Hello,

Our hospital group wants a nursing assistant robot for its wards: a wheeled figure with a screen for a face. It leads patients to their examinations, shows them short films and talks with them, so that our nurses walk less. We would take 50 a year and can pay about 15,000 euros each.

It shares its corridors with beds. Keep it within 600 mm wide, 700 mm deep (arms raised or not) and 1.55 m high. Two porters lift it into a van, so 65 kg is the limit. It should lead at 0.7 m/s or more, climb and stand on a 1:12 ramp, and cross 5 mm door strips on vinyl floors. One charge has to last an eight-hour shift. Our charging docks touch a robot's back with two sprung contacts, 120 mm apart and 150 mm above the floor.

Patients stand or sit in front of it, and both must be able to read a picture at least 250 mm wide. The head should look 40 degrees to each side and nod. The arms carry nothing, but they rise to level to show the way. An arm must give way when someone holds its hand back with 20 N, and it must survive a sideways tug of 50 N at the hand.

Staff must be able to stop all motion with one push, and it must stay stopped until someone restarts it. It must not drive down stairs or run into people. Switched off, it has to hold on the ramp, yet let a nurse push it aside.

It is wiped with disinfectant every day. Our own workshop looks after it with hand tools, and must reach the battery and the electronics without taking off the head or the arms.

Kind regards,
Head of ward equipment

**Design reasoning**

**From the floor up**

I budget 55 kg. A 1:12 ramp then pulls back with 540 / 12 = 45 N, which is 1.9 N m at each of two 165 mm wheels. Leading at 0.8 m/s takes 93 rpm. Bought 24 V hub motors give 5 N m rated at that speed, and need no gearbox or chain between the wheels, where I want the battery.

The driven wheels stand in the middle of the base, so that it turns on the spot within about 0.7 m, arms down. With the axle 200 mm further back, the front corners would sweep more than 1 m, which is a poor neighbour for beds. Five castors carry the rest. With rigid driven wheels, a door strip under a castor could lift a driven wheel off the floor. So each motor hangs on a leading steel swing arm, 140 mm long, that lets the wheel follow 10 mm up or down.

A coil spring presses each wheel down with 84 N, and the 3.5 kg motor adds 34 N. The arm's pivot is only 58 mm high, so a tyre's pull changes its load by 58 / 140 = 0.41 of that pull. At a friction of 0.6, a wheel pulls with 0.6 x 118 / (1 + 0.25) = 57 N. The ramp asks 22 N of each.

Switched off, the robot must hold. Each hub has a spring-applied brake of 6 N m, three times what the ramp asks. A latching button on the rear cover opens both brakes for pushing.

For the shift I take 70 W on average. A 25.6 V, 30 Ah lithium iron phosphate pack holds 768 Wh, or 11 hours, in 7 kg. Lead-acid at 35 Wh/kg, emptied by half to spare it, would need 32 kg and bring the robot to 80 kg. The pack lies low on the 6 mm steel chassis and slides out backward.

**A body that opens from behind**

Four 20 mm aluminium profiles stand between a 6 mm deck and a 6 mm shoulder plate, with steel gussets at their feet and two shelves for the computers. A welded frame would need a jig; these posts are sawn, drilled and tapped. A push of 75 N at the cap puts 88 N m on the deck. With the posts 140 mm apart, that is 88 / 0.14 / 2 = 314 N on an M5 foot screw, which is little.

The price settles the shells. If injection moulds for ten large shells cost 200,000 euros, each of a year's 50 robots would carry 4,000 of it, over a quarter of its price. I vacuum form them from ABS. Front and back share one outline, so one half-form serves all four body shells, one form both base covers, and one the bumper and the valance behind it. Forming asks for draft: 3 degrees on the base and at the body's side seams, 5 on the pedestal and the bumper. The large shells round battery and power parts are flame-retardant. So is the hatch behind the electronics, formed from the skirt's ABS on the same half-form; printed, it would not be. Small covers, lugs and arm shells are printed in PA12, which needs no tools. Plates are laser cut, shafts turned, and only the shoulder housings milled from a block.

The front shells are bonded to lugs on the frame. The rear ones are held by M4 screws from outside and open the whole back.

**Arms that give way**

An arm weighs about 0.6 kg. Held level, with its centre 150 mm out, it asks 0.9 N m. A bus servo gives 3 N m, but peaks at 8, so a coupling set to 3 N m slips between servo and shaft. At the hand, 240 mm out, that is 12.5 N, and the arm's weight adds up to 4. A second encoder behind the coupling still knows where the arm is after a slip.

The sideways tug is the harder case: 50 N x 240 mm = 12 N m on the shaft. The 12 mm steel shaft sees 12,000 / 170 = 71 MPa. Its two 6001 bearings, 22 mm apart, take about 550 N each. The 6 mm aluminium spine inside the arm sees about 48 MPa in bending. All are far below their limits.

**A head full of cables**

Four leads go up to the head and its tilt drive. The pan shaft is therefore hollow, with a 15 mm bore, and the servo stands beside it and drives it through a 20 to 40 tooth belt. With 45 degrees each way the leads simply twist, and I save a slip ring. A 3.5 kg head at a radius of 170 mm has 0.1 kg m2. Bringing it to 30 degrees/s in 0.1 s takes 0.5 N m; the belt passes 4. Two 6805 bearings carry the shaft.

A weaker servo between the yoke's cheeks tilts the head. If the centre of mass lies 35 mm ahead of the axis, it asks 3.5 x 9.81 x 0.035 = 1.2 N m of its 1.5. If it also lies 90 mm above the axis, bowing by 10 degrees moves it 15 mm further ahead and asks 1.7, too much to hold. A spring between yoke and head must carry 1.2 of that; holding a bow is then to be tested. These are estimates until a head is weighed.

The 13.3 inch display shows 282 x 159 mm. Its centre is 1,232 mm high and the face leans back 31 degrees, so someone with eyes at 1.6 m looks at it squarely from 0.6 m. An upright face would suit chairs better and walkers worse. For seated people the head bows 10 degrees, and the camera has a wide lens. The visor sits on six magnets over the face screws.

**Stopping**

The stop button sits in a well on the right shoulder. Its two contacts are two channels of a latching safety relay, which drops the contactor of drives and servos and the wheel driver's enable, until someone chooses "resume" on the screen. The brakes then hold with 6 / 0.0825 = 73 N a wheel. From 0.8 m/s that takes 0.12 m, plus 0.08 m for each 0.1 s of reaction. The depth camera sees the floor from 0.42 m ahead, so that speed is allowed only while lidar, sonars and camera show a free way. Near people or edges, and in reverse, the robot creeps at 0.1 m/s and stops in about 5 mm if it reacts within 0.03 s. There a bumper with 8 mm of travel and a drop sensor at each corner are the last guard.

**Wiring, assembly, service**

Each branch behind the two 12 V converters has its own 4 A fuse. The dock contacts and a charging socket have diodes of their own, so neither is live from the other. Cables climb both sides of the frame, tied to the shelves.

Bumper and running gear go onto the chassis first, then the electronics and the frame, the front base cover, the shoulder plate with its drives, the front skirt, the arms as built on the bench, the front bodice, the collar and the head. Rear shells, battery and rear cover come last, and so come off first.

**Check against the email**

- Width: met, 539 mm over the arms. Depth: met, 570 mm, about 600 with an arm raised. Height: met, 1,400 mm, about 1,410 with the head bowed.
- Mass: not shown. The 55 kg are a budget, 10 under the limit, and the changes asked for here add to it; the pieces must be added up before release. The porters also need handholds on the chassis or frame, which the model lacks.
- Speed and ramp: met, 0.8 m/s and 1.9 of 5 N m. The margin is thin at the ramp's foot, where the driven wheels have to drop 9 of their 10 mm.
- Door strips: the driven wheels follow 10 mm; the 63 mm castors are to be tested.
- Shift: not shown. It is 11 hours at the assumed 70 W, and eight hours allow 96 W. But computers, display, sensors and boards are rated at 60 W together, and the brakes take 20 more while it drives. That leaves 16 W for drives, servos, sound, fans and losses. The average must be worked out for a ward's day, and the pack enlarged if it comes out above 96 W. Dock contacts: met, at 120 and 150 mm; whether the docks leave room below them for a rear bumper is to be tested.
- Picture: met, 282 mm wide. Seated reading: to be tested, as with eyes at screen height one still looks 21 degrees off square, and 31 while the head can't hold its bow.
- Head: met, 45 degrees each way, and it nods; holding a bow is missed until that spring is worked out and tested. Arms: met, they rise past level.
- Held hand: met, about 16 N. Sideways tug: the metal parts hold; the printed shells are to be tested.
- One-push stop and restart: met for the wheels. Whether the gears alone keep a raised arm and the head from sinking, once their servos lose power, is to be tested.
- Stairs: to be tested. Just after reversing, the front castor can touch the floor 19 mm ahead of where the front drop sensors' brackets are screwed on. The brackets therefore carry the sensors 19 + 12 = 31 mm forward, under the bumper, which allows 0.1 s to react at 0.1 m/s and 2 mm to brake.
- People: missed. A toe lower than 55 mm passes under the bumper, a hit at its corner switches later, and the rear has none. The bumper must reach as low as ramp and strips allow, in front of the castor as well. The rear needs one too, clear of the drop sensors' view, and the charge contacts must come out as far as it does.
- Holding: met. Pushing aside: missed with a flat battery, because the release needs current. On a ramp, its latch also lets the robot roll away. A sprung hand switch, high enough to be held while pushing and with a small battery of its own, must open the brakes instead.
- Disinfectant: to be tested on the paint and on the bare plastics, such as the ABS of bumper and valance. Alcohol can craze acrylic, so visor, dock window and cap cross need a resistant hard coat or another material. Felt rings at the shoulders would soak it up, so these are silicone; they grip the arm shafts and run clear of the shells.
- Service: met for the battery and for the electronics behind the rear shells. Two screws free the rear cover, and two more the battery's strap. The controller ahead of the battery lies under the front base cover, and the skirt overhangs all eight of that cover's screws, so reaching it is to be tested. To change a rear castor, valance and sensor holder come off first.
- Price: not costed; parts and hours must be added up against the 15,000 euros before release. Shared forms, printed small parts, plain plates and bought drives serve it.

Two weak spots remain. With the brakes on, 540 x 195 / 1,400 = 75 N at the cap tips the robot backward, and sideways about 48 N can do it when the castors have swung inward. The castors must stand further out, at some cost in turning room. Even wheels at the very edge of the 600 mm allowed would bring the sideways push only to 540 x 300 / 1,400 = 116 N, so whether the robot withstands a leaning patient is to be tested. The drop sensors must move out with the castors, and the driven wheels be given more travel for the ramp's foot. A bowing head, its weight helping, can press with (3 + 1.7) / 0.071 = 66 N where its gap to the shoulders is narrowest. Once it has its spring, the servo must be held to its rated 1.5 N m, and what pinch is left be measured.

The model below has none of these changes yet, nor the others asked for above, and I hold back its release until it has.

design.py (build123d, millimetres) builds the pieces and their assembly, and ends with product, the parts list, where each made piece names the folder of its shop programs. Its other words: bodies: what moves as one, the first standing still; joins: how the copies of a body hold; joints: a tree, each at 0 in the pose drawn; stops: copies that meet at the end of a range; couples: gears, screws, belts and cables; followers: pushed along until they touch; rolls: how it runs on the floor; springs: their two ends; cables: drawn only; order: each copy with the way it comes from, and how far; show: about six seconds of the product at work; along: threaded on before the wire is fixed; yearly: how many are made in a year; spec: the ratings, loads, sizes and flows of such a product; drives: what moves each axis; tools: tool points with their payload. Part 1 of 5:

FILE: design.py
"""Hospital nursing assistant robot: two driven wheels, two swinging arms, a head that pans and tilts.

The face looks toward -y; "left" is the robot's left, +x. Base, body and arms are drawn where they stand,
the head about its face (z out of the screen), and turned parts and bought units about their own axes.
"""

import functools
import math

from build123d import *


SIDES = (1, -1)  # left, right
BOND = 0.15  # glue line
SEAM = 0.3  # each shell stands back so far from a seam
CLEAR = {3: 3.4, 4: 4.5, 5: 5.5, 6: 6.6}  # clearance holes; a tapped hole is drawn at its thread's diameter
PILOT = {2.2: 1.8, 2.9: 2.4}  # holes for screws that cut their own thread

LEAD_IN, COUNTERSINK = 0.4, 6.8  # at bearing seats; for M3 heads
SEAT_GRIP = 0.02  # a bearing's seat is so much smaller than its outer ring (N7)
GROMMET_HOLE, CHASSIS_GROMMETS, PLATE_GROMMETS = 16, [(84, -168), (-84, -168), (97, 250), (-97, 250)], [(84, 34), (84, -46)]
POST_THREAD = 16  # depth of the tapped ends of posts and pins

# Skins. A row is a section: its place, its half width, its reach to each side, and how full it is (2 is an ellipse).
DRAFT = 3  # of the body shells at their parting
PARTING_PAST = 12  # the forming tool runs on so far behind the parting
BODY_ROWS = tuple((z, -half, half, -deep, deep, PARTING_PAST, full) for z, half, deep, full in [  # the back repeats the front
    (196, 140, 140, 2.8), (207, 190, 192, 2.8), (217, 220, 224, 2.8), (234, 245, 250, 2.8), (268, 259, 261, 2.8),
    (320, 260, 259, 2.8), (420, 248, 240, 2.8), (505, 232, 219, 2.8), (590, 216, 197, 2.8), (660, 205, 181, 2.8),
    (730, 200, 172, 2.9), (800, 199, 170, 2.9), (870, 199, 168, 2.9), (928, 198, 160, 2.9), (965, 196, 146, 2.9),
    (995, 185, 126, 2.9), (1016, 162, 104, 2.8), (1026, 130, 87, 2.5), (1031, 95, 68, 2.2), (1036, 55, 42, 2)])
BOWL_ROWS = tuple((z, -half, half, -chin, crown, mid, full) for z, half, chin, crown, mid, full in [  # back of the head
    (-280, 28, -14, 66, 40, 2.1), (-274, 70, 18, 96, 38, 2.1), (-254, 118, 56, 126, 34, 2.2), (-212, 162, 98, 148, 28, 2.3),
    (-158, 191, 134, 158, 20, 2.5), (-105, 204, 158, 163, 10, 2.7), (-65, 209, 169, 165, 4, 2.85), (-32, 211, 173, 167, 0, 2.9),
    (-18, 212, 174, 168, 0, 2.9)])
RING_ROWS = tuple((z, -half, half, -chin, crown, 0, 2.9) for z, half, chin, crown in [
    (-46, 212, 174, 168), (-32, 211, 173, 167), (-19, 209, 171, 165), (-9, 205, 167, 162), (-3, 200, 162, 159), (0, 194, 156, 155)])
ARM_SPLIT = 215  # x of the seam between an arm's inner and outer halves
ARM_ROWS = tuple((z, front, rear, inner, outer, ARM_SPLIT, full) for z, front, rear, inner, outer, full in [
    (657, -142, -116, 212, 224, 2.2), (663, -153, -98, 210, 234, 2.2), (682, -161, -74, 208, 244, 2.3), (716, -156, -44, 206, 254, 2.4),
    (780, -124, 6, 204, 263, 2.4), (854, -87, 46, 204, 267, 2.4), (910, -65, 52, 204, 259, 2.4), (946, -47, 44, 204, 242, 2.4),
    (965, -31, 28, 206, 227, 2.3), (973, -12, 12, 210, 219, 2.1)])
BODY_WALL, BOWL_WALL, RING_WALL, BASE_WALL, BUMPER_WALL, VALANCE_WALL = 3.3, 3, 3, 3, 3.8, 3  # as formed
PRINT_WALL = 2

# Base
BASE_FRONT, BASE_REAR, BASE_HALF = -280, 280, 234  # the rear repeats the front
BASE_CHAMFER, BASE_ROUND, BASE_DRAFT = (39, 73), 45, 3
DECK_Z, DECK_EDGE = 185, 9
PEDESTAL, PEDESTAL_ROUND, PEDESTAL_TOP, PEDESTAL_DRAFT = (310, 330), 70, 214, 5  # it ends under the hem, so that the covers slide out
COVER_Z = 88
COVER_SEAM, COVER_TONGUE = 95, (180, 110)  # y of the seam to the rear cover; x and z where the tongue behind it ends
CHASSIS_Z, CHASSIS_T, CHASSIS_INSET = 86, 6, 10  # thick enough for its M6 threads
CHASSIS_TOP = CHASSIS_Z + CHASSIS_T
COVER_POSTS = [(s * x, y) for s in SIDES for x, y in ((58, -249), (121, -228), (89, -190), (215, 65))]
REAR_COVER_POSTS = [(s * 170, 256) for s in SIDES]  # a driver passes the skirt here
LONG_STANDOFF = 90
BAND_Z, BAND_T, BAND_SEAM, BAND_END, BAND_SCREW_AT = (126, 176), 3, 123, -198, (198, 158)
SONAR_X, SONAR_Z, SONAR_PITCH, SONAR_D = 170, 154, 26, 16
LAMP_X, LAMP_Z, LAMP_LENS = 106, 106, (68, 15)
CORNER_EYE, CORNER_EYE_D, CORNER_EYE_FACE = (-212, 102), 8, (20, 10)  # y, z; its barrel; its oval window
LIDAR_AT, LIDAR_Z, LIDAR_BASE, LIDAR_SCREWS = (-170, -225), 172, 38, [(-15, -15), (15, 15)]
LIDAR_FOOT, LIDAR_BASE_H = [(-13, 41), (13, 41)], 16
DOCK_Z, DOCK_PLATE, DOCK_WINDOW, DOCK_SCREWS = 202, (96, 26), (24, 16), [(-40, 0), (40, 0)]
DOCK_T = 2
CONTACT_X, CONTACT_Z, SOCKET_X, REAR_DOCK_Z, RELEASE_X = 60, 150, 120, 120, -120  # on the rear wall
SPOT_FACE = 0.7  # depth of the flat seats of the fittings there
BUMPER_Z, BUMPER_TOP, BUMPER_EDGE, BUMPER_LIP, BUMPER_DRAFT = 55, 87, 6, 23, 5
BUMPER_LEAD, BUMPER_TRAVEL = 10, 8  # it stands so far ahead of the cover, and is still ahead of the band when pushed home
BUMPER_END = -104  # on the cover's outline
VALANCE_START = BUMPER_END - BUMPER_LEAD + BUMPER_TRAVEL + 1
BUMPER_NOTCH = (46, 32, 77)  # half width below and above, height
BUMPER_PIN_X, BUMPER_PIN_Z, BUMPER_FACE = 85, 72, -272
GUIDE_L, GUIDE_PIN_HEAD, SWITCH_GAP = 40, 4.5, 0.5  # the gap lies between the pin's head and the plunger
GUIDE_SCREWS = [(-14, 24), (14, 24)]  # from the bumper boss's face
CARRIER_SCREWS = [(-15.5, 0), (15.5, 0)]  # about the switch
VALANCE_POSTS = [(s * x, y) for s in SIDES for x, y in ((218, -92), (70, 264))]
DROP_SENSOR, DROP_FLANGE_T, DROP_SENSOR_SCREWS = (20, 14, 11), 3, [(-15, 0), (15, 0)]
DROP_BRACKETS = [((138, -228), 0), ((-138, -228), 180)]  # place, turn
DROP_Z, DROP_SCREWS, DROP_EYE = 24, [(-17, -11), (-17, 11)], (42, -31)  # the eye is 12 ahead of where the front castor can touch the floor
# A drop sensor in each rear corner, above the castor's wheel, looks down and outward past the circle that the wheel sweeps
REAR_EYE_AT, REAR_EYE_Z, REAR_EYE_TURN, REAR_EYE_TILT = (183, 260), 67, 30, 25  # turned outward from straight back; tilted from plumb
REAR_EYE_NOTCH_AT, REAR_EYE_NOTCH_D = (181, 257), 28  # for its view, in the valance's lip
DROP_HOLDER_SCREWS, DROP_HOLDER_PEGS = [(-28, -14), (28, -14)], [(-35, -18), (35, -18)]  # from the eye
DROP_HOLDER_BOW, DROP_HOLDER_W, DROP_HOLDER_H = 3, 11, 10  # the bow's middle lies so far outside the eye

# Running gear, all but the front castor
WHEEL_D, WHEEL_W, TRACK, AXLE_D, AXLE_FLATS = 165, 46, 360, 16, 14
AXLE_Z = WHEEL_D / 2
# Leading arms with a low pivot: a tyre's force changes its load by 58 / 140 of that force, and braking presses it down.
SWING_X, SWING_T, PIVOT_Y, PIVOT_Z, PIVOT_D, PIVOT_EYE = 126, 20, 140, 58, 12, 13
PIVOT_SHIM_T = 1  # under the circlip; its thickness is chosen to suit the arm's rolled plate
PIVOT_SHIM_X = SWING_X + SWING_T + 1
SWING_RANGE, SPRING_Z, SPRING_L, TAIL_Y = 4, 105, 50, -46  # 10 mm each way at the wheel
AXLE_CAP_T, AXLE_SCREWS = 12, (-16, 16)
HANGER_X, HANGER_T, HANGER_W, HANGER_SCREWS = 116, 5, 116, [(98, -45), (98, 45)]
LEAD_NOTCH_X, LEAD_NOTCH_HALF, LEAD_SLOT_H = 96, 12, 24  # the motor leads' ways through the chassis and the hangers
EDGE_STRIP = (16, 6, 1.5, 0.1)  # long, deep, wall, and the grip of each jaw
PIVOT_BRACKET_W, PIVOT_BRACKET_SCREWS = 56, [(98, -16), (98, 16)]
BUFFER_D, BUFFER_TIP, BUFFER_H = 15, 10, 20
WHEEL_SPRING = (2, 20, 10, 80, SPRING_L)  # wire, outside, coils, free and fitted length: 84 N, which leaves half the weight on the castors
BUMPER_SPRING = (0.8, 9, 8, 32, 22)
CASTORS = [(0, -222), (150, -150), (-150, -150), (150, 220), (-150, 220)]
CASTOR_ROOM = 52  # radius to which the valance's lip is cut back round the rear castors
CASTOR_D, CASTOR_W, CASTOR_TRAIL, CASTOR_PLATE, CASTOR_HOLES = 63, 38, 25, (84, 64, 2.5), (68, 48)
BATTERY, BATTERY_Y, BATTERY_SOCKET, TRAY_T, TRAY_SIDE = (170, 270, 114), 15, (-62, 46), 2, 30  # x and height of the socket
BATTERY_Z = CHASSIS_TOP + TRAY_T  # it lies on the chassis and slides out backward between the base posts
STRAP_W, STRAP_FOOT, STRAP_LIP, PAD_T, PAD_ROOM = 80, 24, 40, 6, 4  # the foam under the straps is squeezed by a third
STRAP_SCREWS = [(s * 25, BATTERY[1] / 2 + 15) for s in SIDES]  # from the battery's middle

# Frame
SHEET, PLATE, SHELF_T = 3, 6, 5
BASE_POSTS = [(s * 100, t * 100) for s in SIDES for t in SIDES]  # base to body: four M6 on a 200 square
UPPER_Z = 222
UPPER_TOP = UPPER_Z + PLATE
FRONT_WAY, FRONT_WAY_Y, REAR_WAYS, REAR_WAY_D = (96, 28), -140, [(118, 130), (-118, 130)], 30  # for cables, through the upper deck
PROFILE, POST_PORT, POST_X, POST_Y = 20, 4.2, 100, 70  # 20 x 20 profile with 6 mm slots
POSTS = [(s * POST_X, t * POST_Y) for s in SIDES for t in SIDES]
SHELVES, SHELF_SCREW_DROP, SHELF_FLANGE, SHELF_BEND = (450, 650), 28, 40, 7.5
RISER_X, TIE_Y = 94, (-55, 15)  # the cables climb along the shelves' flanges, tied between two holes
GUSSET_TOP, GUSSET_HALF, GUSSET_SCREWS_Z, GUSSET_FEET = 400, 110, (262, 385), [(127, -84), (127, 84)]
SHOULDER_PLATE_Z = 963
SHOULDER_PLATE_TOP = SHOULDER_PLATE_Z + PLATE
FOOT_SCREWS, WAIST_SCREWS, YOKE_LUG_SCREWS = [(s * 62, -160) for s in SIDES], [(s * 24, -110) for s in SIDES], [(s * 58, -74) for s in SIDES]
LUG_T = 5
HEM_BOLT, SKIRT_BOLT, BODICE_BOLT, CHEST_BOLT = (40, 245), (36, 657), (36, 682), (30, 970)  # x, z of the screws in the rear shells
TONGUES, TONGUE_LAP = {"lower": (300, 450), "upper": (480, 630), "bodice": (745, 895)}, 15  # behind the side seams

# Electronics: length, width, height, and where each stands
DRIVER, DRIVER_AT = (130, 68, 30), (157, 157)
CONTROLLER, CONTROLLER_AT, CONTROLLER_SOCKETS = (130, 56), (0, -176), (9, 12)  # two rows of so many sockets, at this pitch
CONVERTER, CONVERTERS_AT = (90, 70, 30), [(156, 0), (-156, 0)]
CONTACTOR, CONTACTOR_AT = (66, 40, 45), (-48, 84)
SAFETY_RELAY, SAFETY_RELAY_AT = (100, 46, 40), (38, 82)
FUSE_BLOCK, FUSE_BLOCKS_AT = (84, 36, 28), [(45, 134), (-45, 134)]
UNIT_SOCKETS = {DRIVER: (6, 17), SAFETY_RELAY: (5, 15), FUSE_BLOCK: (4, 15)}  # count and pitch, where they are not 20 apart
POWER_BOARD, POWER_BOARD_LIFT, BOARD_T = (150, 100), 10, 1.6
COMPUTER, COMPUTER_AT = (160, 110, 48), (0, -38)
FAN_AT = (-38, 62)
SMALL_BOARD, SMALL_BOARD_AT = (70, 50), (42, 62)
LIGHT_BOARD, LIGHT_PITCH, LED_PITCH, LIGHT_PLUG = (62, 14), 52, 13, (19, -2.5)
PLUGS = {  # pin 1 of each keyed socket on the power board
    "battery": (-56, 36), "drives": (9, 36), "computers": (37, 14), "dock": (-67, -2), "socket": (-67, -20), "power button": (-16, 3),
    "safety relay": (12.5, -26), "coil": (-4, -26), "brake release": (-38, -17), "controller": (-34, -41), "base lights": (-4, -41),
    "body lights": (18, -41), "wireless": (7, -41)}

# Body shells
HEM_Z, WAIST_Z, WAIST_R = 216, 670, 424  # the waist seam is an arc, lowest at the centre
NECK_NOTCH = (77, 1023, 12)  # half width, height, corner; under the collar
BUTTON_Z, BUTTON_D, BUTTON_H, BUTTON_PEG, BUTTON_DISH = (928, 871), 34, 5, 12, 1.5
OVAL_Z, OVAL_R, OVAL_STRAIGHT, OVAL_W, OVAL_ARC = 755, 17, 33, 11, 62
BADGE_AT, BADGE = (109, 903), (100, 64)
POD_Z, POD, POD_FACE, DEPTH_CAMERA = 231, (58, 24), -268, (46, 10, 12)
POD_LEAD, POWER_BUTTON_HOLE, ARM_HOLE = 9, 25, 20  # holes in the shells
HATCH_Z, HATCH, HATCH_ROUND, HATCH_SCREW = 545, 150, 15, 64
STOP_AT, STOP_WELL_D, STOP_WELL_DEPTH = (36, 996), 50, 20  # y, z on the right shoulder; 13 of finger room all round the head
STOP_FLANGE = 66  # bonded behind the shell
POWER_BUTTON_AT, POWER_BUTTON_Z, POWER_BUTTON_SEAT, PANEL_HOLE = (95, -36), 1028, 5, 16.2
NECK_R, NECK_TOP, NECK_HOLE_R, COLLAR_POSTS = 84, 1061, 62, [(70, 0), (-70, 0)]
COLLAR_LINE = [(0, -122), (22, -128), (46, -130), (72, -123), (90, -107), (99, -80), (103, -36), (102, 30), (90, 72), (60, 95), (0, 101)]

# Servo, shoulder and neck drives
SERVO, SERVO_NOSE, SERVO_SHAFT, SERVO_SHAFT_L, SERVO_FLAT = (58.5, 33.5, 42), 13.75, 8, 24, 3.5
SERVO_HOLES = [(x, s * 13) for x in (-9, 36) for s in SIDES]
BEARING_6001, BEARING_608, BEARING_6805 = (12, 28, 8), (8, 22, 7), (25, 37, 7)
SHOULDER_Y, SHOULDER_Z, SHOULDER_RANGE = -18, 935, (-20, 90)
SHOULDER_CLOCK = sum(SHOULDER_RANGE) / 2  # the stop lever lies level in the middle of the range
OVERRUN, TILT_OVERRUN = 3, 1.5  # degrees from the end of a driven range to its stop
SHOULDER_SERVO_X, COUPLING_X, HOUSING_X, HOUSING_L, HOUSING_W = 100, 114, 146, 30, 40
HOUSING_SCREWS, HOUSING_THREAD, BRACKET_SCREWS, BRACKET_SCREW_X = (-13, 13), 14, (-13, 13), 120
ARM_SHAFT_X, ARM_NECK_D, ARM_FLANGE, ARM_BOLT_R, ARM_BORE = 129, 17, (36, 6), 13, 6
ARM_CABLE_X, SET_SCREW_X, SPINE_T = 189, (119, 135), 6
LEVER_X, LEVER_T, LEVER_R, LEVER_TIP, LEVER_FLATS = HOUSING_X + HOUSING_L + 1, 6, 30, 5, 13
CLIP_GROOVE = (11.5, 1.1)  # DIN 471, on a 12 shaft
ENCODER_X, ENCODER_RING, ENCODER_SCREWS = 138, (26.1, 38, 4), [(s * 13, 12) for s in SIDES]  # screws: across, and along the housing
SHOULDER_RING_X, SHOULDER_RING_T = 198, 3.5  # clear of the bodice
SLEEVE_Z, SLEEVE_LAP = 854, 10
SLEEVE_SCREWS, FOREARM_SCREWS, TIP_SCREWS = [(14, 896), (-44, 886)], [(6, 830), (-62, 830), (-58, 775)], [(-143, 718), (-104, 684), (-143, 684)]
HAND_LENS_AT, HAND_LENS, HAND_LENS_TURN, HAND_BOARD_X = (-115, 714), (64, 32), 55, 226
PAN_RANGE, PAN_TOP, PAN_FLANGE, PAN_BOLT_R, PAN_BODY_D, PAN_PILOT = 45, 1010, (84, 8), 35, 56, 44
PAN_BORE, PAN_END, PAN_SEAT_D, PAN_HEAD, YOKE_BOLT_R = 15, 933, 22, (46, 8), 18
BELT_PITCH, BELT_TEETH, BELT_W, PULLEY_TEETH, BELT_CENTRES, BELT_Z = 3, 75, 9, (40, 20), 66.8, 948
YOKE_Z, YOKE_T, YOKE_R, CHEEK_X, CHEEK_T, CHEEK_W, CHEEK_SCREWS = 1020, 6, 51, 36, 10, 40, (-12, 12)
TILT_Z, TILT_RANGE, SHIM_T, TILT_ARM_SCREWS = 1120, (-10, 20), 2, (-16, 16)
WASHER_T = 0.5  # M3
PAN_STOP_D, TILT_PIN_D, TILT_PIN_L, TILT_PIN_R = 12, 6, 16, 24
TILT_PIN_HOLE, SHAFT_GRIP = 5.97, 0.008  # press fits: of the pin, and of inner rings (m5)
SEAT_6001, SEAT_608, SEAT_6805 = (sizes[1] - SEAT_GRIP for sizes in (BEARING_6001, BEARING_608, BEARING_6805))
TILT_ARM_X = CHEEK_X + CHEEK_T + SHIM_T

# Head, about the centre of the face
FACE_LEAN = 31
FACE = Plane((0, -89, 1232), (1, 0, 0), (0, -math.cos(math.radians(FACE_LEAN)), math.sin(math.radians(FACE_LEAN))))
HEAD_SEAM = -32
VISOR, VISOR_ARCS, VISOR_T, TAPE_T = (186, 147), (330, 520, 85), 2, 1  # half sizes; radii of sides, brow and corners
VISOR_GAP = 0.4
DISPLAY, DISPLAY_LIT = (317, 191, 12), (282, 159)  # the case; what its mask leaves of the 13.3 inch panel
FACE_SCREWS = [(s * x, y) for s in SIDES for x, y in ((100, 108), (55, -108))]
CAMERA_Y, CAMERA_SCREWS, LIGHT_SENSOR_X = 114, [(-28, 0), (28, 0)], 18
MAGNET, KEEPER_D, VISOR_MAGNETS = (10, 3), 12, [(s * x, y) for s in SIDES for x, y in ((171, 0), (62, 125), (95, -116))]
MIC_BOARD, MIC_Y, MIC_SCREWS = (96, 14, 8), -128, [(-28, 0), (28, 0)]
MIC_PORTS, MIC_PORT_D = [(x, MIC_Y) for x in (-42, -14, 14, 42)], 2
HEAD_FRAME_Z, HEAD_STANDOFF = -82, 70
EAR_AT, EAR_D, EAR_X, EAR_EDGE = (38, -110), 94, 231, 13
PEG_D, PEG_Z, EAR_PEG_X, CAP_PEG_Y = 24, -89, 182, 143
DISPLAY_DRIVER, DISPLAY_DRIVER_AT = (100, 56), (0, 62)
CAP_HALF, CAP_ROUNDS, CAP_SIDE = 118, (7, 21, 50), [(46, 1290), (52, 1400), (88, 1400), (168, 1338), (168, 1220)]  # radii of front edge, sides and back; y, z
CROSS_Z, CROSS, CROSS_BAR = 1379, (38, 28), 12
NECK_OPENING = (106, -17, 47)  # radius, y of its two centres: it clears the collar with the head turned and bowed
GRILLE_AT, CHIN_SCREW_AT, CHIN_HOLE_AT = (125, -114), (96, -80), (0, -131)  # x, y under the chin
GRILLE_HOLE, GRILLE_PITCH, SPEAKER = 4, 7, (40, 16)


# ---------------------------------------------------------------- shapes and features that many pieces share

ON = (Align.CENTER, Align.CENTER, Align.MIN)
UNDER = (Align.CENTER, Align.CENTER, Align.MAX)
TURN_ROUND = Rot(0, 0, 180)  # from the front to the back
FLIP = Rot(180, 0, 0)


def tan(degrees):
    return math.tan(math.radians(degrees))


def circle_of(radius, count=4, start=45):
    return [(radius * math.cos(a), radius * math.sin(a)) for a in (math.radians(start + 360 * k / count) for k in range(count))]


def corners(length, width, at=(0, 0)):
    return [(at[0] + s * length / 2, at[1] + t * width / 2) for s in SIDES for t in SIDES]


def shifted(points, by):
    return [(x + by[0], y + by[1]) for x, y in points]


def front_and_back(points):
    return [(s * x, s * y) for s in SIDES for x, y in points]


def unit_holes(size, at=(0, 0), turned=False):
    """The holes in the flanges of a cased unit."""
    pitch = (size[0] - 12, size[1] - 20)
    return corners(*(pitch[::-1] if turned else pitch), at)


def board_holes(size, at=(0, 0)):
    return corners(size[0] - 10, size[1] - 10, at)


def block(xs, ys, zs, mode=Mode.ADD):
    with Locations((sum(xs) / 2, sum(ys) / 2, sum(zs) / 2)):
        Box(abs(xs[1] - xs[0]), abs(ys[1] - ys[0]), abs(zs[1] - zs[0]), mode=mode)


def rounds(points, d, start, end, plane=Plane.XY, mode=Mode.ADD):
    """Bosses at points of a plane, from start to end along its normal."""
    with Locations(*[plane.location * Pos(x, y, min(start, end)) for x, y in points]):
        Cylinder(d / 2, abs(end - start), align=ON, mode=mode)


def holes(points, d, start, end, plane=Plane.XY):
    rounds(points, d, start, end, plane, Mode.SUBTRACT)


def turned(profile):
    """A solid about z from the corners (radius, z) of its half section."""
    with BuildPart() as solid:
        with BuildSketch(Plane.XZ):
            Polygon(*profile, align=None)
        revolve(axis=Axis.Z)
    return solid.part


def bent(line, thickness, width, radius=None):
    """Sheet bent along a middle line (x, z), with inner radii of one thickness unless given; width lies along y."""
    with BuildPart() as sheet:
        with BuildSketch(Plane.XZ):
            with BuildLine():
                FilletPolyline(*line, radius=(radius or thickness) + thickness / 2)
            trace(line_width=thickness)
        extrude(amount=width / 2, both=True)
    return sheet.part


def circles(points, d):
    with Locations(*points):
        Circle(d / 2, mode=Mode.SUBTRACT)


def even(rows, count):
    """Rows at even steps, on smooth curves through the given ones."""
    steps = [math.hypot(b[0] - a[0], max(abs(v - u) for u, v in zip(a[1:5], b[1:5]))) for a, b in zip(rows, rows[1:])]
    rates = [[(v - u) / h for u, v in zip(a, b)] for a, b, h in zip(rows, rows[1:], steps)]
    slopes = [rates[0], *([(p * k + q * h) / (h + k) for p, q in zip(a, b)] for a, b, h, k in zip(rates, rates[1:], steps, steps[1:])), rates[-1]]
    out = []
    for i in range(count):
        s, k = i * sum(steps) / (count - 1), 0
        while k < len(steps) - 1 and s > steps[k]:
            s, k = s - steps[k], k + 1
        t, h = s / steps[k], steps[k]
        weights = ((1 + 2 * t) * (1 - t) ** 2, t * t * (3 - 2 * t), t * (1 - t) ** 2 * h, t * t * (t - 1) * h)
        out.append([sum(w * v for w, v in zip(weights, values)) for values in zip(rows[k], rows[k + 1], slopes[k], slopes[k + 1])])
    return out


def spot(row, angle):
    z, x0, x1, y0, y1, mid, full = row
    c, s = math.cos(angle), math.sin(angle)
    r = (abs(c) ** full + abs(s) ** full) ** (-1 / full)
    return Vector((x0 + x1) / 2 + (x1 - x0) / 2 * r * c, mid + (y1 - mid if s > 0 else mid - y0) * r * s, z)


@functools.cache
def skin(rows, wall, count, half=False):
    """A smooth solid along z through rows, wall smaller all over. A half is the side toward -y, with draft at its parting."""
    rows, rings = even(rows, count), []
    angles = [math.pi * k / 16 for k in (range(16, 33) if half else range(-8, 24))]
    for i, row in enumerate(rows):
        below, above, points = rows[max(i - 1, 0)], rows[min(i + 1, count - 1)], []
        for a in angles:
            point = spot(row, a)
            out = (spot(row, a + 0.01) - spot(row, a - 0.01)).cross(spot(above, a) - spot(below, a)).normalized()
            deep = row[5] - point.Y
            point -= out * (wall + half * tan(DRAFT) * deep * (1 - deep / (row[5] - row[3])))
            if i in (0, count - 1):
                point = Vector(point.X, point.Y, row[0] + (-wall if i else wall))
            points.append(point)
        curve = Edge.make_spline(points, periodic=not half, parameters=list(range(len(points) + (not half))))
        rings.append(Wire([curve, Edge.make_line(points[-1], points[0])] if half else [curve]))
    return Solid.make_loft(rings)


def body_skin(wall=0):
    return skin(BODY_ROWS, wall, 44, True)


def bowl_skin(wall=0):
    return skin(BOWL_ROWS, wall, 22)


def ring_skin(wall=0):
    return skin(RING_ROWS, wall, 14)


def arm_skin(wall=0):
    """The left arm; its rows run fore and aft, so x and y change places."""
    return skin(ARM_ROWS, wall, 28).mirror(Plane((0, 0, 0), z_dir=(1, -1, 0)))


def on_skin(solid, start, way, along=(1, 0, 0)):
    """The tangent plane where a line from outside first meets a skin; its x runs as near to along as it can."""
    point, normal = min(solid.find_intersection_points(Axis(start, way)), key=lambda hit: (hit[0] - Vector(start)).length)
    normal = -normal if normal.dot(Vector(way)) > 0 else normal
    return Plane(point, Vector(along) - normal * normal.dot(Vector(along)), normal)


def on_chest(x, z):
    return on_skin(body_skin(), (x, -400, z), (0, 1, 0))


def under_chin(x, y):
    return on_skin(bowl_skin(), FACE.to_local_coords(Vector(x, y, 900)), FACE.to_local_coords(FACE.origin + Vector(0, 0, 1)))


def base_plan(inset):
    (across, along), half = BASE_CHAMFER, BASE_HALF
    side = [(half - across, BASE_FRONT), (half, BASE_FRONT + along), (half, BASE_REAR - along), (half - across, BASE_REAR)]
    with BuildSketch() as plan:
        Polygon(*side, *[(-x, y) for x, y in side[::-1]], align=None)
        fillet(plan.vertices(), BASE_ROUND)
        if inset:
            offset(amount=-inset)
    return plan.sketch


@functools.cache
def base_skin(wall=0, low=COVER_Z, top=PEDESTAL_TOP):
    with BuildPart() as form:
        extrude(Pos(0, 0, low) * base_plan(wall + (low - COVER_Z) * tan(BASE_DRAFT)), DECK_Z - wall - low, taper=BASE_DRAFT)
        fillet(form.edges().group_by(Axis.Z)[-1], DECK_EDGE - wall)
        inset = wall * (1 - tan(PEDESTAL_DRAFT))
        with BuildSketch(Plane.XY.offset(DECK_Z - wall)):
            RectangleRounded(PEDESTAL[0] - 2 * inset, PEDESTAL[1] - 2 * inset, PEDESTAL_ROUND - inset)
        extrude(amount=top - DECK_Z + wall, taper=PEDESTAL_DRAFT)
        deck = form.faces().filter_by(Plane.XY).sort_by(Axis.Z)[1]
        fillet(deck.inner_wires()[0].edges(), BASE_WALL + wall)
    return form.part


@functools.cache
def bumper_skin(wall=0, top=BUMPER_TOP):
    with BuildPart() as form:
        extrude(Pos(0, 0, top) * base_plan(wall + (BUMPER_TOP - top) * tan(BUMPER_DRAFT)), BUMPER_Z + wall - top, taper=BUMPER_DRAFT)
        fillet(form.edges().group_by(Axis.Z)[0], BUMPER_EDGE - wall)
    return form.part


def on_base(x, z, end=-1):
    """On the front (-1) or rear (1) wall of the base cover."""
    return on_skin(base_skin(), (x, end * 400, z), (0, -end, 0), (-end, 0, 0))


def visor_plan(grow=0):
    (half, high), (side, brow, corner) = VISOR, VISOR_ARCS
    with BuildSketch() as plan:
        Rectangle(4 * half, 4 * high)
        for s in SIDES:
            for centre, radius in (((s * (half - side), 0), side), ((0, s * (high - brow)), brow)):
                with Locations(centre):
                    Circle(radius + grow, mode=Mode.INTERSECT)
        fillet([v for v in plan.vertices() if min(abs(v.X), abs(v.Y)) > 1], corner + grow)
    return plan.sketch


# ---------------------------------------------------------------- switches, socket and fan, from their data sheets

SWITCH_L = 19.8  # case length
SWITCH_H = 22  # case height
SWITCH_T = 10  # case thickness
SWITCH_BELOW = 5  # mounting holes above the case's foot
SWITCH_PITCH = 9.5  # between the mounting holes
SWITCH_HOLE = 2.35  # mounting hole
SWITCH_PX = -2.5  # plunger from the middle, along x
SWITCH_PD = 5  # plunger diameter
SWITCH_TX = [-8, 0.8, 8]  # terminals along x
SWITCH_TERM_W = 3.2  # terminal width
SWITCH_TERM_L = 6.4  # terminal length
SWITCH_TERM_T = 0.5  # terminal thickness
SWITCH_EYE = 1.6  # hole in the terminal
SWITCH_FREE = 26.5  # actuator's top at rest, above the holes
SWITCH_TRAVEL = 9  # its contact opens after the first 1


def make_switch_case():
    top = SWITCH_H - SWITCH_BELOW
    with BuildPart() as case:
        with Locations((0, top - SWITCH_H / 2, SWITCH_T / 2)):
            Box(SWITCH_L, SWITCH_H, SWITCH_T)
        chamfer(case.edges().filter_by(Axis.Z), 0.4)
        with Locations((-SWITCH_PITCH / 2, 0, SWITCH_T / 2), (SWITCH_PITCH / 2, 0, SWITCH_T / 2)):
            Cylinder(SWITCH_HOLE / 2, SWITCH_T, mode=Mode.SUBTRACT)
        with Locations(Location((SWITCH_PX, top, SWITCH_T / 2), (90, 0, 0))):
            Cylinder(SWITCH_PD / 2 + 0.05, 2 * (SWITCH_TRAVEL + 4), mode=Mode.SUBTRACT)  # the plunger's guide
        with BuildSketch(Plane.XY.offset(SWITCH_T - 1.2)):
            with Locations((0, top - SWITCH_H / 2)):
                Rectangle(SWITCH_L, SWITCH_H)
                Rectangle(SWITCH_L - 0.4, SWITCH_H - 0.4, mode=Mode.SUBTRACT)
        extrude(amount=0.15, mode=Mode.SUBTRACT)  # joint of case and cover
    return case.part


def make_switch_plunger():
    foot = SWITCH_H - SWITCH_BELOW - 4
    with BuildPart() as plunger:
        with Locations(Location((SWITCH_PX, (SWITCH_FREE + foot) / 2, SWITCH_T / 2), (90, 0, 0))):
            Cylinder(SWITCH_PD / 2, SWITCH_FREE - foot)
        fillet(plunger.edges().group_by(Axis.Y)[-1], SWITCH_PD / 5)
    return plunger.part


def make_switch_terminals():
    with BuildPart() as tabs:
        with Locations(*[(x, -SWITCH_BELOW - SWITCH_TERM_L / 2, SWITCH_T / 2) for x in SWITCH_TX]):
            Box(SWITCH_TERM_T, SWITCH_TERM_L, SWITCH_TERM_W)
        holes([(-SWITCH_BELOW - SWITCH_TERM_L + 2.2, SWITCH_T / 2)], SWITCH_EYE, -SWITCH_L, SWITCH_L, Plane.YZ)
    return tabs.part


STOP_D = 16  # threaded body in the hole
STOP_COLLAR = 20  # collar diameter
STOP_COLLAR_H = 5  # collar height
STOP_HEAD = 24  # mushroom head diameter
STOP_HEAD_H = 14  # head height
STOP_RISE = 27  # head's top above the panel
STOP_TRAVEL = 4  # travel to the latch
STOP_PANEL = 2  # panel thickness that it is drawn for
STOP_MAX_PANEL = 3.5  # thickest panel
STOP_NUT = 20  # fixing ring diameter
STOP_NUT_H = 4  # fixing ring height
STOP_DEEP = 28  # depth behind the panel's front, without solder tabs
STOP_BLOCK_W = 8.8  # width of one contact block
STOP_BLOCK_L = 17.8  # length of the contact blocks
STOP_BLOCKS = 2  # contact blocks side by side
STOP_TERM_W = 2.8  # solder tab's width
STOP_TERM_T = 0.5  # solder tab's thickness
STOP_TERM_L = 6  # solder tab's length


def make_stop_body():
    with BuildPart() as body:
        Cylinder(STOP_COLLAR / 2, STOP_COLLAR_H, align=ON)
        fillet(body.edges().group_by(Axis.Z)[-1], 1.2)
        Cylinder(STOP_D / 2, STOP_MAX_PANEL + STOP_NUT_H + 2, rotation=(180, 0, 0), align=ON)
        with Locations((0, 0, STOP_COLLAR_H)):
            Cylinder(0.41 * STOP_D + 0.15, 2 * STOP_TRAVEL + 2, mode=Mode.SUBTRACT)  # the head's stem slides here
    return body.part


def make_stop_head():
    with BuildPart() as head:
        with Locations((0, 0, STOP_RISE - STOP_HEAD_H / 2)):
            Cylinder(STOP_HEAD / 2, STOP_HEAD_H)
        fillet(head.edges().group_by(Axis.Z)[-1], 3)
        fillet(head.edges().group_by(Axis.Z)[0], 1.5)
        holes(circle_of(STOP_HEAD / 2 + 1, 12, 15), 3.6, 0, STOP_RISE)  # flutes for the fingers
        with Locations((0, 0, STOP_COLLAR_H - 0.8)):
            Cylinder(0.41 * STOP_D, STOP_RISE - STOP_COLLAR_H - 2, align=ON)
        with BuildSketch(Plane.XY.offset(STOP_RISE)):  # arrows that show the way to turn
            for a, at in zip((0, 120, 240), circle_of(0.19 * STOP_HEAD, 3, 0)):
                SlotArc(CenterArc((0, 0), 0.19 * STOP_HEAD, a, 60), 0.035 * STOP_HEAD)
                with Locations(at):
                    RegularPolygon(0.07 * STOP_HEAD, 3, rotation=a + 30)
        extrude(amount=-0.7, mode=Mode.SUBTRACT)
    return head.part


def make_stop_nut():
    with BuildPart() as nut:
        with Locations((0, 0, -STOP_PANEL - STOP_NUT_H / 2)):
            Cylinder(STOP_NUT / 2, STOP_NUT_H)
            with PolarLocations(STOP_NUT / 2, 12):
                Cylinder(0.05 * STOP_NUT, STOP_NUT_H, mode=Mode.SUBTRACT)
            Cylinder(STOP_D / 2, STOP_NUT_H, mode=Mode.SUBTRACT)
    return nut.part


def make_stop_contacts():
    top = -STOP_MAX_PANEL - STOP_NUT_H - 2
    with BuildPart() as contacts:
        with Locations((0, 0, top - 3)):
            Box(STOP_COLLAR, STOP_COLLAR, 6)  # coupling on the body's end
        fillet(contacts.edges().filter_by(Axis.Z), 2)
        with Locations((0, 0, (top - 6 - STOP_DEEP) / 2)):
            with GridLocations(STOP_BLOCK_W, 0, STOP_BLOCKS, 1):
                Box(STOP_BLOCK_W - 0.3, STOP_BLOCK_L, STOP_DEEP + top - 6)
        with Locations((0, 0, -STOP_DEEP - STOP_TERM_L / 2)):
            with GridLocations(STOP_BLOCK_W, STOP_BLOCK_L - 1.6 * STOP_TERM_W, STOP_BLOCKS, 2):
                Box(STOP_TERM_W, STOP_TERM_T, STOP_TERM_L)
    return contacts.part


PUSH_BARREL = 16  # barrel thread, major diameter
PUSH_HEAD = 18  # head diameter
PUSH_HEAD_H = 2  # head height
PUSH_BUTTON = 12  # button diameter
PUSH_RAISE = 0.3  # how far the button stands above the head
PUSH_TRAVEL = 2.5  # button travel
PUSH_THREAD_L = 15  # threaded length behind the panel's front
PUSH_DEPTH = 26  # depth behind the panel's front, without the tabs
PUSH_TABS = [(-4, 0), (0, 0), (4, 0)]  # tabs' places, x and y
PUSH_TAB_L = 7  # tab length
PUSH_NUT = 18  # nut across flats
PUSH_PANEL = 2  # panel thickness for which the nut is drawn


def make_push_body():
    with BuildPart() as body:
        with Locations((0, 0, PUSH_HEAD_H / 2)):
            Cylinder(PUSH_HEAD / 2, PUSH_HEAD_H)
        chamfer(body.edges().sort_by(Axis.Z)[-1], 0.8)
        with Locations((0, 0, -PUSH_THREAD_L / 2)):
            Cylinder(PUSH_BARREL / 2, PUSH_THREAD_L)
        with Locations((0, 0, -PUSH_DEPTH / 2)):
            Cylinder(PUSH_BARREL / 2 - 1, PUSH_DEPTH)  # plastic switch block
        with Locations(*[(x, y, -PUSH_DEPTH - PUSH_TAB_L / 2) for x, y in PUSH_TABS]):
            Box(0.5, 2.8, PUSH_TAB_L)
        with Locations(*[Location((x, y, -PUSH_DEPTH - PUSH_TAB_L + 2), (0, 90, 0)) for x, y in PUSH_TABS]):
            Cylinder(0.6, 1, mode=Mode.SUBTRACT)
        with Locations((0, 0, PUSH_HEAD_H - 2.6 - PUSH_TRAVEL)):
            Cylinder(PUSH_BUTTON / 2 + 0.1, 9, align=ON, mode=Mode.SUBTRACT)
    return body.part


def make_push_button():
    with BuildPart() as button:
        with Locations((0, 0, PUSH_HEAD_H - 2.5)):
            Cylinder(PUSH_BUTTON / 2, 2.5 + PUSH_RAISE, align=ON)
        fillet(button.edges().sort_by(Axis.Z)[-1], 0.25)
    return button.part


def make_push_nut():
    with BuildPart() as nut:
        with BuildSketch(Plane.XY.offset(-PUSH_PANEL)):
            RegularPolygon(PUSH_NUT / 2, 6, major_radius=False)
            Circle(PUSH_BARREL / 2 + 0.04, mode=Mode.SUBTRACT)
        extrude(amount=-3)
    return nut.part


CHARGE_PIN = 2.45  # centre pin
CHARGE_MOUTH = 6.3  # opening for the plug
CHARGE_FLANGE = 13.8  # flange diameter
CHARGE_FLANGE_H = 2  # flange height
CHARGE_NECK = 12  # major diameter of the neck's thread
CHARGE_FLATS = 11  # across the neck's two flats
CHARGE_LEN = 14  # neck length behind the panel's front
CHARGE_DEEP = 10  # depth that the plug enters
CHARGE_PANEL = 2  # panel thickness as drawn
CHARGE_NUT = 14  # nut, across flats
CHARGE_NUT_H = 4.3  # nut height
CHARGE_TAGS = [(0, 0), (0, -4), (0, 4)]  # solder tags: centre pin, sleeve, switch
CHARGE_TAG = [2.2, 0.4, 4.5]  # tag: width, thickness, length


def make_charge_body():
    with BuildPart() as body:
        Cylinder(CHARGE_NECK / 2, CHARGE_LEN, align=UNDER)
        Box(CHARGE_NECK, CHARGE_FLATS, 2 * CHARGE_LEN, mode=Mode.INTERSECT)  # two flats keep it from turning
        Cylinder(CHARGE_FLANGE / 2, CHARGE_FLANGE_H, align=ON)
        chamfer(body.edges().group_by(Axis.Z)[-1], 0.5)
        with Locations((0, 0, CHARGE_FLANGE_H)):
            Cylinder(CHARGE_MOUTH / 2, CHARGE_DEEP, align=UNDER, mode=Mode.SUBTRACT)
    return body.part


def make_charge_metal():
    wide, thick, long = CHARGE_TAG
    with BuildPart() as metal:
        with Locations((0, 0, CHARGE_FLANGE_H - CHARGE_DEEP)):
            Cylinder(CHARGE_PIN / 2, CHARGE_DEEP - 1, align=ON)
        fillet(metal.edges().group_by(Axis.Z)[-1], 0.3 * CHARGE_PIN)
        for x, y in CHARGE_TAGS:
            with Locations((x, y, -CHARGE_LEN - long / 2)):
                Box(wide, thick, long)
            with Locations(Location((x, y, -CHARGE_LEN - 0.65 * long), (90, 0, 0))):
                Cylinder(0.28 * wide, 2, mode=Mode.SUBTRACT)  # wire eye
    return metal.part


def make_charge_nut():
    with BuildPart() as nut:
        with BuildSketch(Plane.XY.offset(-CHARGE_PANEL)):
            RegularPolygon(CHARGE_NUT / 2, 6, major_radius=False, rotation=30)
            Circle(CHARGE_NECK / 2 + 0.02, mode=Mode.SUBTRACT)
        extrude(amount=-CHARGE_NUT_H)
    return nut.part


FAN_S = 60  # side of the square frame
FAN_T = 15  # depth of the frame
FAN_P = 50  # pitch of the four screw holes
FAN_HOLE = 4.3  # screw hole
FAN_FL = 7.5  # thickness of each of the two flanges
FAN_BORE = 57  # air duct's inner diameter
FAN_HUB = 29  # rotor hub's diameter
FAN_BLADES = 7  # blades
FAN_ARMS = 3  # struts that hold the motor
FAN_ARM = 2.4  # depth of the struts
FAN_WIRE = 1.2  # lead's outer diameter


def make_fan_frame():
    with BuildPart() as frame:
        with BuildSketch(Plane.XY, Plane.XY.offset(FAN_T - FAN_FL)):
            RectangleRounded(FAN_S, FAN_S, (FAN_S - FAN_P) * 0.42)
        extrude(amount=FAN_FL)
        with Locations((0, 0, FAN_T / 2)):
            Cylinder(FAN_S / 2 - 0.2, FAN_T)
            Cylinder(FAN_BORE / 2, FAN_T, mode=Mode.SUBTRACT)
        with Locations((0, 0, FAN_ARM / 2)):
            Cylinder(FAN_HUB / 2, FAN_ARM)  # motor's base, with the circuit board inside
        reach = (FAN_BORE + 1 - FAN_HUB) / 2 + 1
        for k in range(FAN_ARMS):
            with Locations(Location((0, 0, 0), (0, 0, 360 / FAN_ARMS * k - 90)) * Location((FAN_HUB / 2 - 1 + reach / 2, 0, FAN_ARM / 2))):
                Box(reach, 2 * FAN_WIRE + 1.4, FAN_ARM)
        holes(corners(FAN_P, FAN_P), FAN_HOLE, 0, FAN_T)
        with Locations((0, -FAN_HUB / 2 + 1 - FAN_S / 2, FAN_WIRE / 2)):
            Box(2 * FAN_WIRE + 0.1, FAN_S, FAN_WIRE + 0.1, mode=Mode.SUBTRACT)  # the leads' channel, out through the flange
    return frame.part


def make_fan_rotor():
    low, high = FAN_ARM + 0.4, FAN_T - 0.5
    tall, tip = high - low - 0.8, FAN_BORE / 2 - 0.012 * FAN_S - 0.1
    with BuildPart() as blade:
        for r, lean in ((FAN_HUB / 2 - 0.6, 48), (tip + 2, 28)):
            c, s = math.cos(math.radians(lean)), math.sin(math.radians(lean))
            half = tall / s / 2 * 0.94
            with BuildSketch(Plane((r, 0, (low + high) / 2), (0, c, s), (1, 0, 0))):
                with BuildLine():
                    ThreePointArc((-half, 0), (0, half * 0.14 + 0.5 + FAN_S / 150), (half, 0))
                    ThreePointArc((half, 0), (0, half * 0.14), (-half, 0))
                make_face()
        loft()
        with Locations((0, 0, (low + high) / 2)):
            Cylinder(tip, high - low, mode=Mode.INTERSECT)
    with BuildPart() as rotor:
        with Locations((0, 0, (low + high) / 2)):
            Cylinder(FAN_HUB / 2, high - low)
        fillet(rotor.edges().group_by(Axis.Z)[-1], FAN_HUB * 0.04)
        for k in range(FAN_BLADES):
            add(blade.part.rotate(Axis.Z, 360 / FAN_BLADES * k))
    return rotor.part


def make_fan_leads():
    start, end = -FAN_HUB / 2 + 0.9, -FAN_S / 2 - 12  # the first 12 mm of about 300
    with BuildPart() as leads:
        with Locations(*[Location((x, (start + end) / 2, FAN_WIRE / 2), (90, 0, 0)) for x in (-FAN_WIRE / 2, FAN_WIRE / 2)]):
            Cylinder(FAN_WIRE / 2 - 0.02, start - end)
    return leads.part


# ---------------------------------------------------------------- base: chassis and running gear

ACROSS = Plane.YZ  # sketch (y, z), normal +x
FRONTAL = Plane.XZ  # sketch (x, z), normal -y
LAMPS = [on_base(s * LAMP_X, LAMP_Z) for s in SIDES]
CORNER_EYES = [on_skin(base_skin(), (s * 400, *CORNER_EYE), (-s, 0, 0), (0, 1, 0)) for s in SIDES]
SONAR_PAIR = [(s * SONAR_PITCH / 2, 0) for s in SIDES]
SONARS = [Plane((s * SONAR_X, BASE_FRONT + 3, SONAR_Z), (1, 0, 0), (0, -1, 0))
          for s in SIDES] + [Plane((0, BASE_REAR - 3, SONAR_Z), (-1, 0, 0), (0, 1, 0))]
CONTACTS = [on_base(s * CONTACT_X, CONTACT_Z, 1) for s in SIDES]
SOCKET = on_base(SOCKET_X, CONTACT_Z, 1)
RELEASE = on_base(RELEASE_X, CONTACT_Z, 1)
DOCKS = [on_base(0, DOCK_Z), on_base(0, REAR_DOCK_Z, 1)]  # the front receiver finds the dock; the rear one, steers the contacts onto it
BAND = on_base(0, sum(BAND_Z) / 2)
BAND_SCREWS = [on_base(s * BAND_SCREW_AT[0], BAND_SCREW_AT[1]) for s in SIDES]
LIGHT_PIPES, LIGHT_BOSSES = [(k * LED_PITCH, 0) for k in (-1, 0, 1)], [(s * LIGHT_PITCH / 2, 0) for s in SIDES]
DROP_PLACES = [Pos(*at) * Rot(0, 0, turn) for at, turn in DROP_BRACKETS]
DROP_HOLES = [tuple((place * Pos(*p)).position)[:2] for place in DROP_PLACES for p in DROP_SCREWS]
DROP_HOLDERS = [Pos(s * REAR_EYE_AT[0], REAR_EYE_AT[1]) * Rot(0, 0, -s * REAR_EYE_TURN) for s in SIDES]
DROP_HOLDER_HOLES, DROP_PEG_HOLES = ([tuple((place * Pos(*p)).position)[:2] for place in DROP_HOLDERS for p in points]
                                     for points in (DROP_HOLDER_SCREWS, DROP_HOLDER_PEGS))
REAR_EYE = Plane(Pos(0, 0, REAR_EYE_Z) * Rot(REAR_EYE_TILT, 0, 0))  # in its holder; the sensor looks along -z
REAR_EYE_NOTCHES = [(s * REAR_EYE_NOTCH_AT[0], REAR_EYE_NOTCH_AT[1]) for s in SIDES]
BUMPER_PINS = [(s * BUMPER_PIN_X, BUMPER_FACE) for s in SIDES]
SWITCH_AT = (-SWITCH_PX, GUIDE_L + GUIDE_PIN_HEAD + SWITCH_GAP + SWITCH_FREE)  # from the bumper boss's face
GUIDE_HOLES = [p for at in BUMPER_PINS for p in shifted(GUIDE_SCREWS, at)]
CARRIER_HOLES = [p for at in BUMPER_PINS for p in shifted(shifted(CARRIER_SCREWS, SWITCH_AT), at)]
CASTOR_SCREWS = [p for at in CASTORS for p in corners(*CASTOR_HOLES, at)]
HANGER_HOLES = front_and_back(HANGER_SCREWS)
PIVOT_BRACKET_HOLES = shifted(front_and_back(PIVOT_BRACKET_SCREWS), (0, PIVOT_Y))
STRAP_HOLES = shifted(front_and_back(STRAP_SCREWS), (0, BATTERY_Y))
TAIL_BUFFERS = [(s * (SWING_X + SWING_T / 2), TAIL_Y) for s in SIDES]


def make_chassis():
    with BuildPart() as chassis:
        with BuildSketch(Plane.XY.offset(CHASSIS_Z)) as plate:
            add(base_plan(CHASSIS_INSET))
            for s in SIDES:  # openings for wheel, swing arm and motor lead
                inner, outer = SWING_X + SWING_T + 4, (TRACK + WHEEL_W) / 2 + 4
                edge = [(outer, -88), (outer, 88), (SWING_X - 3, 88), (SWING_X - 3, LEAD_NOTCH_HALF), (LEAD_NOTCH_X, LEAD_NOTCH_HALF),
                        (LEAD_NOTCH_X, -LEAD_NOTCH_HALF), (SWING_X - 3, -LEAD_NOTCH_HALF), (SWING_X - 3, -30), (inner, -30), (inner, -88)]
                with BuildSketch(mode=Mode.SUBTRACT) as opening:
                    Polygon(*[(s * x, y) for x, y in edge][::s], align=None)
                    fillet(opening.vertices(), 4)
            circles(CHASSIS_GROMMETS, GROMMET_HOLE)  # leads of the sensors below
            circles(BASE_POSTS, CLEAR[6])
            circles(CASTOR_SCREWS + HANGER_HOLES + PIVOT_BRACKET_HOLES, 6)
            circles(STRAP_HOLES, 5)
            circles(DROP_PEG_HOLES, CLEAR[3])
            circles(COVER_POSTS + REAR_COVER_POSTS + VALANCE_POSTS + DROP_HOLES + DROP_HOLDER_HOLES + GUIDE_HOLES + CARRIER_HOLES + TAIL_BUFFERS, 4)
            circles(shifted(LIDAR_FOOT, LIDAR_AT) + unit_holes(DRIVER, DRIVER_AT), 4)
            circles(board_holes(CONTROLLER, CONTROLLER_AT), 3)
        extrude(amount=CHASSIS_T)
    return chassis.part

def make_hanger():  # carries the top of a wheel's spring; the same piece on both sides
    web, foot, roof = HANGER_X + HANGER_T / 2, CHASSIS_TOP + HANGER_T / 2, SPRING_Z + SPRING_L + HANGER_T / 2
    with BuildPart() as hanger:
        add(bent([(90, foot), (web, foot), (web, roof), (SWING_X + SWING_T + 4, roof)], HANGER_T, HANGER_W))
        holes(HANGER_SCREWS, CLEAR[6], CHASSIS_Z, SPRING_Z)
        with BuildSketch(ACROSS):  # slot through foot and bend, in which the motor lead rises with the wheel
            with Locations((0, CHASSIS_TOP)):
                SlotOverall(2 * LEAD_SLOT_H, 2 * LEAD_NOTCH_HALF, rotation=90)
        extrude(amount=SWING_X, mode=Mode.SUBTRACT)
        holes([(SWING_X + SWING_T / 2, 0)], 4, SPRING_Z, DECK_Z)
    return hanger.part


def make_pivot_bracket():  # under the chassis, about y = 0; the same piece on both sides
    web, foot, half, low = HANGER_X + HANGER_T / 2, CHASSIS_Z - HANGER_T / 2, PIVOT_BRACKET_W / 2, PIVOT_Z - PIVOT_EYE
    with BuildPart() as bracket:
        add(bent([(90, foot), (web, foot), (web, low)], HANGER_T, PIVOT_BRACKET_W))
        chamfer(bracket.edges().filter_by(Axis.X).group_by(Axis.Z)[0], half - PIVOT_EYE)
        holes(PIVOT_BRACKET_SCREWS, CLEAR[6], foot - HANGER_T, CHASSIS_Z)
        holes([(0, PIVOT_Z)], CLEAR[6], HANGER_X, SWING_X, ACROSS)
    return bracket.part


def off_buffer(y, rise):
    """The point (y, z) of the arm's tail that lies so far over the tail buffer when the wheel hangs lowest."""
    reach = Vector(y - PIVOT_Y, CHASSIS_TOP + BUFFER_H + rise - PIVOT_Z).rotate(Axis.Z, -SWING_RANGE)
    return PIVOT_Y + reach.X, PIVOT_Z + reach.Y


def make_swing_arm():
    under, middle = AXLE_Z - AXLE_FLATS / 2 + 0.5, [(SWING_T / 2, 0)]
    with BuildPart() as arm:
        with BuildSketch(ACROSS) as side:
            Polygon((PIVOT_Y, PIVOT_Z + PIVOT_EYE), (56, 78), (24, SPRING_Z), (-15, SPRING_Z), off_buffer(-24, 9), off_buffer(TAIL_Y - 9, 9),
                    off_buffer(TAIL_Y - 9, 0), off_buffer(TAIL_Y + 11, 0), (-24, 104), (-24, under), (30, under), (44, 56),
                    (PIVOT_Y, PIVOT_Z - PIVOT_EYE), align=None)
            fillet([v for v in side.vertices() if v.X < PIVOT_Y - 1], 3)
            with Locations((PIVOT_Y, PIVOT_Z)):
                Circle(PIVOT_EYE)
                Circle(PIVOT_D / 2 + 1, mode=Mode.SUBTRACT)  # seat of the bushes
            with Locations((0, AXLE_Z - 3)):
                Rectangle(AXLE_D + 0.4, AXLE_FLATS + 6, mode=Mode.SUBTRACT)  # the axle's upper flat bears here
        extrude(amount=SWING_T)
        holes([(SWING_T / 2, y) for y in AXLE_SCREWS], 6, under, under + 17)
        holes(middle, 4, AXLE_Z, SPRING_Z)
    return arm.part


def make_axle_cap():
    with BuildPart() as cap:
        with BuildSketch():
            RectangleRounded(SWING_T, 50, 3)
            circles([(0, y) for y in AXLE_SCREWS], CLEAR[6])
        extrude(amount=-AXLE_CAP_T)
    return cap.part


def pivot_pin_profile():
    r, collar = PIVOT_D / 2 - 0.02, SWING_X - 1 - HANGER_X - HANGER_T
    groove = PIVOT_SHIM_X + PIVOT_SHIM_T + 0.1 - HANGER_X - HANGER_T
    return [(0, groove + 3), (r - 0.5, groove + 3), (r, groove + 2.5), (r, groove + 1.1), (5.75, groove + 1.1), (5.75, groove), (r, groove),
            (r, collar), (10, collar), (10, 0), (0, 0)]


def make_pivot_pin():
    with BuildPart() as pin:
        add(turned(pivot_pin_profile()))
        holes([(0, 0)], 6, 0, POST_THREAD)
    return pin.part


def make_spring(sizes):
    wire, outside, _, _, fitted = sizes
    with BuildPart() as spring:
        Cylinder(outside / 2, fitted, align=ON)
        Hole(outside / 2 - wire)
    return spring.part


def make_wheel_spring():
    return make_spring(WHEEL_SPRING)


def make_bumper_spring():
    return make_spring(BUMPER_SPRING)


def make_battery_tray():  # a channel that guides the battery in; about the battery's middle
    x, low, high = BATTERY[0] / 2 + 1.5 * TRAY_T, BATTERY_Z - TRAY_T / 2, CHASSIS_TOP + TRAY_SIDE
    with BuildPart() as tray:
        add(bent([(-x, high), (-x, low), (x, low), (x, high)], TRAY_T, BATTERY[1] + 2 * STRAP_FOOT))
        holes(front_and_back(STRAP_SCREWS), CLEAR[5], CHASSIS_Z, BATTERY_Z)
    return tray.part


STRAP_Z = BATTERY_Z + BATTERY[2] + PAD_ROOM


def make_battery_strap():  # one at each end of the battery; the rear one comes off to let it out
    end, low, high = BATTERY[1] / 2, BATTERY_Z + TRAY_T / 2, STRAP_Z + TRAY_T / 2
    web = end + 0.5 + TRAY_T / 2
    with BuildPart() as strap:
        add(bent([(end - STRAP_LIP, high), (web, high), (web, low), (end + STRAP_FOOT, low)], TRAY_T, STRAP_W), rotation=(0, 0, 90))
        holes(STRAP_SCREWS, CLEAR[5], CHASSIS_Z, SPRING_Z)
    return strap.part


def make_battery_pad():  # at its free thickness
    with BuildPart() as pad:
        Box(STRAP_W, STRAP_LIP - 10, PAD_T, align=UNDER)
    return pad.part


def make_left_drop_bracket():  # its lower flange carries the sensor forward, under the bumper
    top, low = CHASSIS_Z - SHEET / 2, DROP_Z + SHEET / 2
    with BuildPart() as bracket:
        add(bent([(-25, top), (0, top), (0, low), (62, low)], SHEET, 34))
        with BuildSketch(Plane.XY.offset(DROP_Z)):
            with Locations((35, -11)):
                RectangleRounded(54, 56, 8)
        extrude(amount=SHEET)
        holes(DROP_SCREWS, CLEAR[4], BUMPER_Z, CHASSIS_Z)
        holes([DROP_EYE], 12, 0, BUMPER_Z)
        holes(shifted(DROP_SENSOR_SCREWS, DROP_EYE), 3, 0, BUMPER_Z)
    return bracket.part


def make_right_drop_bracket():  # its place turns it round
    return mirror(make_left_drop_bracket(), Plane.XZ)


def make_drop_holder():  # a bow round the corner of a rear castor's plate; about the eye, y outward; the same piece on both sides
    (length, width, height), low = DROP_SENSOR, CHASSIS_Z - DROP_HOLDER_H
    with BuildPart() as holder:
        with BuildSketch(Plane.XY.offset(low)):
            SlotArc(ThreePointArc(DROP_HOLDER_SCREWS[0], (0, DROP_HOLDER_BOW), DROP_HOLDER_SCREWS[1]), DROP_HOLDER_W)
        extrude(amount=DROP_HOLDER_H - CASTOR_PLATE[2] - 1)
        with BuildSketch(Plane.XY.offset(low)):  # feet
            for screw, peg in zip(DROP_HOLDER_SCREWS, DROP_HOLDER_PEGS):
                SlotCenterPoint((Vector(screw) + Vector(peg)) / 2, peg, DROP_HOLDER_W + 1)
        extrude(amount=DROP_HOLDER_H)
        rounds(DROP_HOLDER_PEGS, 3, CHASSIS_Z, CHASSIS_Z + 4)
        chamfer(holder.edges().group_by(Axis.Z)[-1], 0.6)
        rounds(DROP_SENSOR_SCREWS, 8, DROP_FLANGE_T, height + 2, REAR_EYE)
        with Locations(REAR_EYE.location):  # pocket for the sensor's case
            Box(length + 0.6, width + 0.6, height + 0.5, align=ON, mode=Mode.SUBTRACT)
        holes(DROP_SENSOR_SCREWS, PILOT[2.9], 0, height, REAR_EYE)
        holes(DROP_HOLDER_SCREWS, CLEAR[4], low, CHASSIS_Z)
    return holder.part


def make_lidar_bracket():
    low, high = CHASSIS_TOP + SHEET / 2, LIDAR_Z - SHEET / 2
    with BuildPart() as bracket:
        add(bent([(-22, high), (25, high), (25, low), (48, low)], SHEET, 44), rotation=(0, 0, 90))
        holes(LIDAR_SCREWS, 3, SONAR_Z, DECK_Z)
        holes(LIDAR_FOOT, CLEAR[4], CHASSIS_Z, SPRING_Z)
    return bracket.part


def base_post_profile():
    length = UPPER_Z - CHASSIS_TOP
    return [(0, length), (7.5, length), (8, length - 0.5), (8, 0.5), (7.5, 0), (0, 0)]
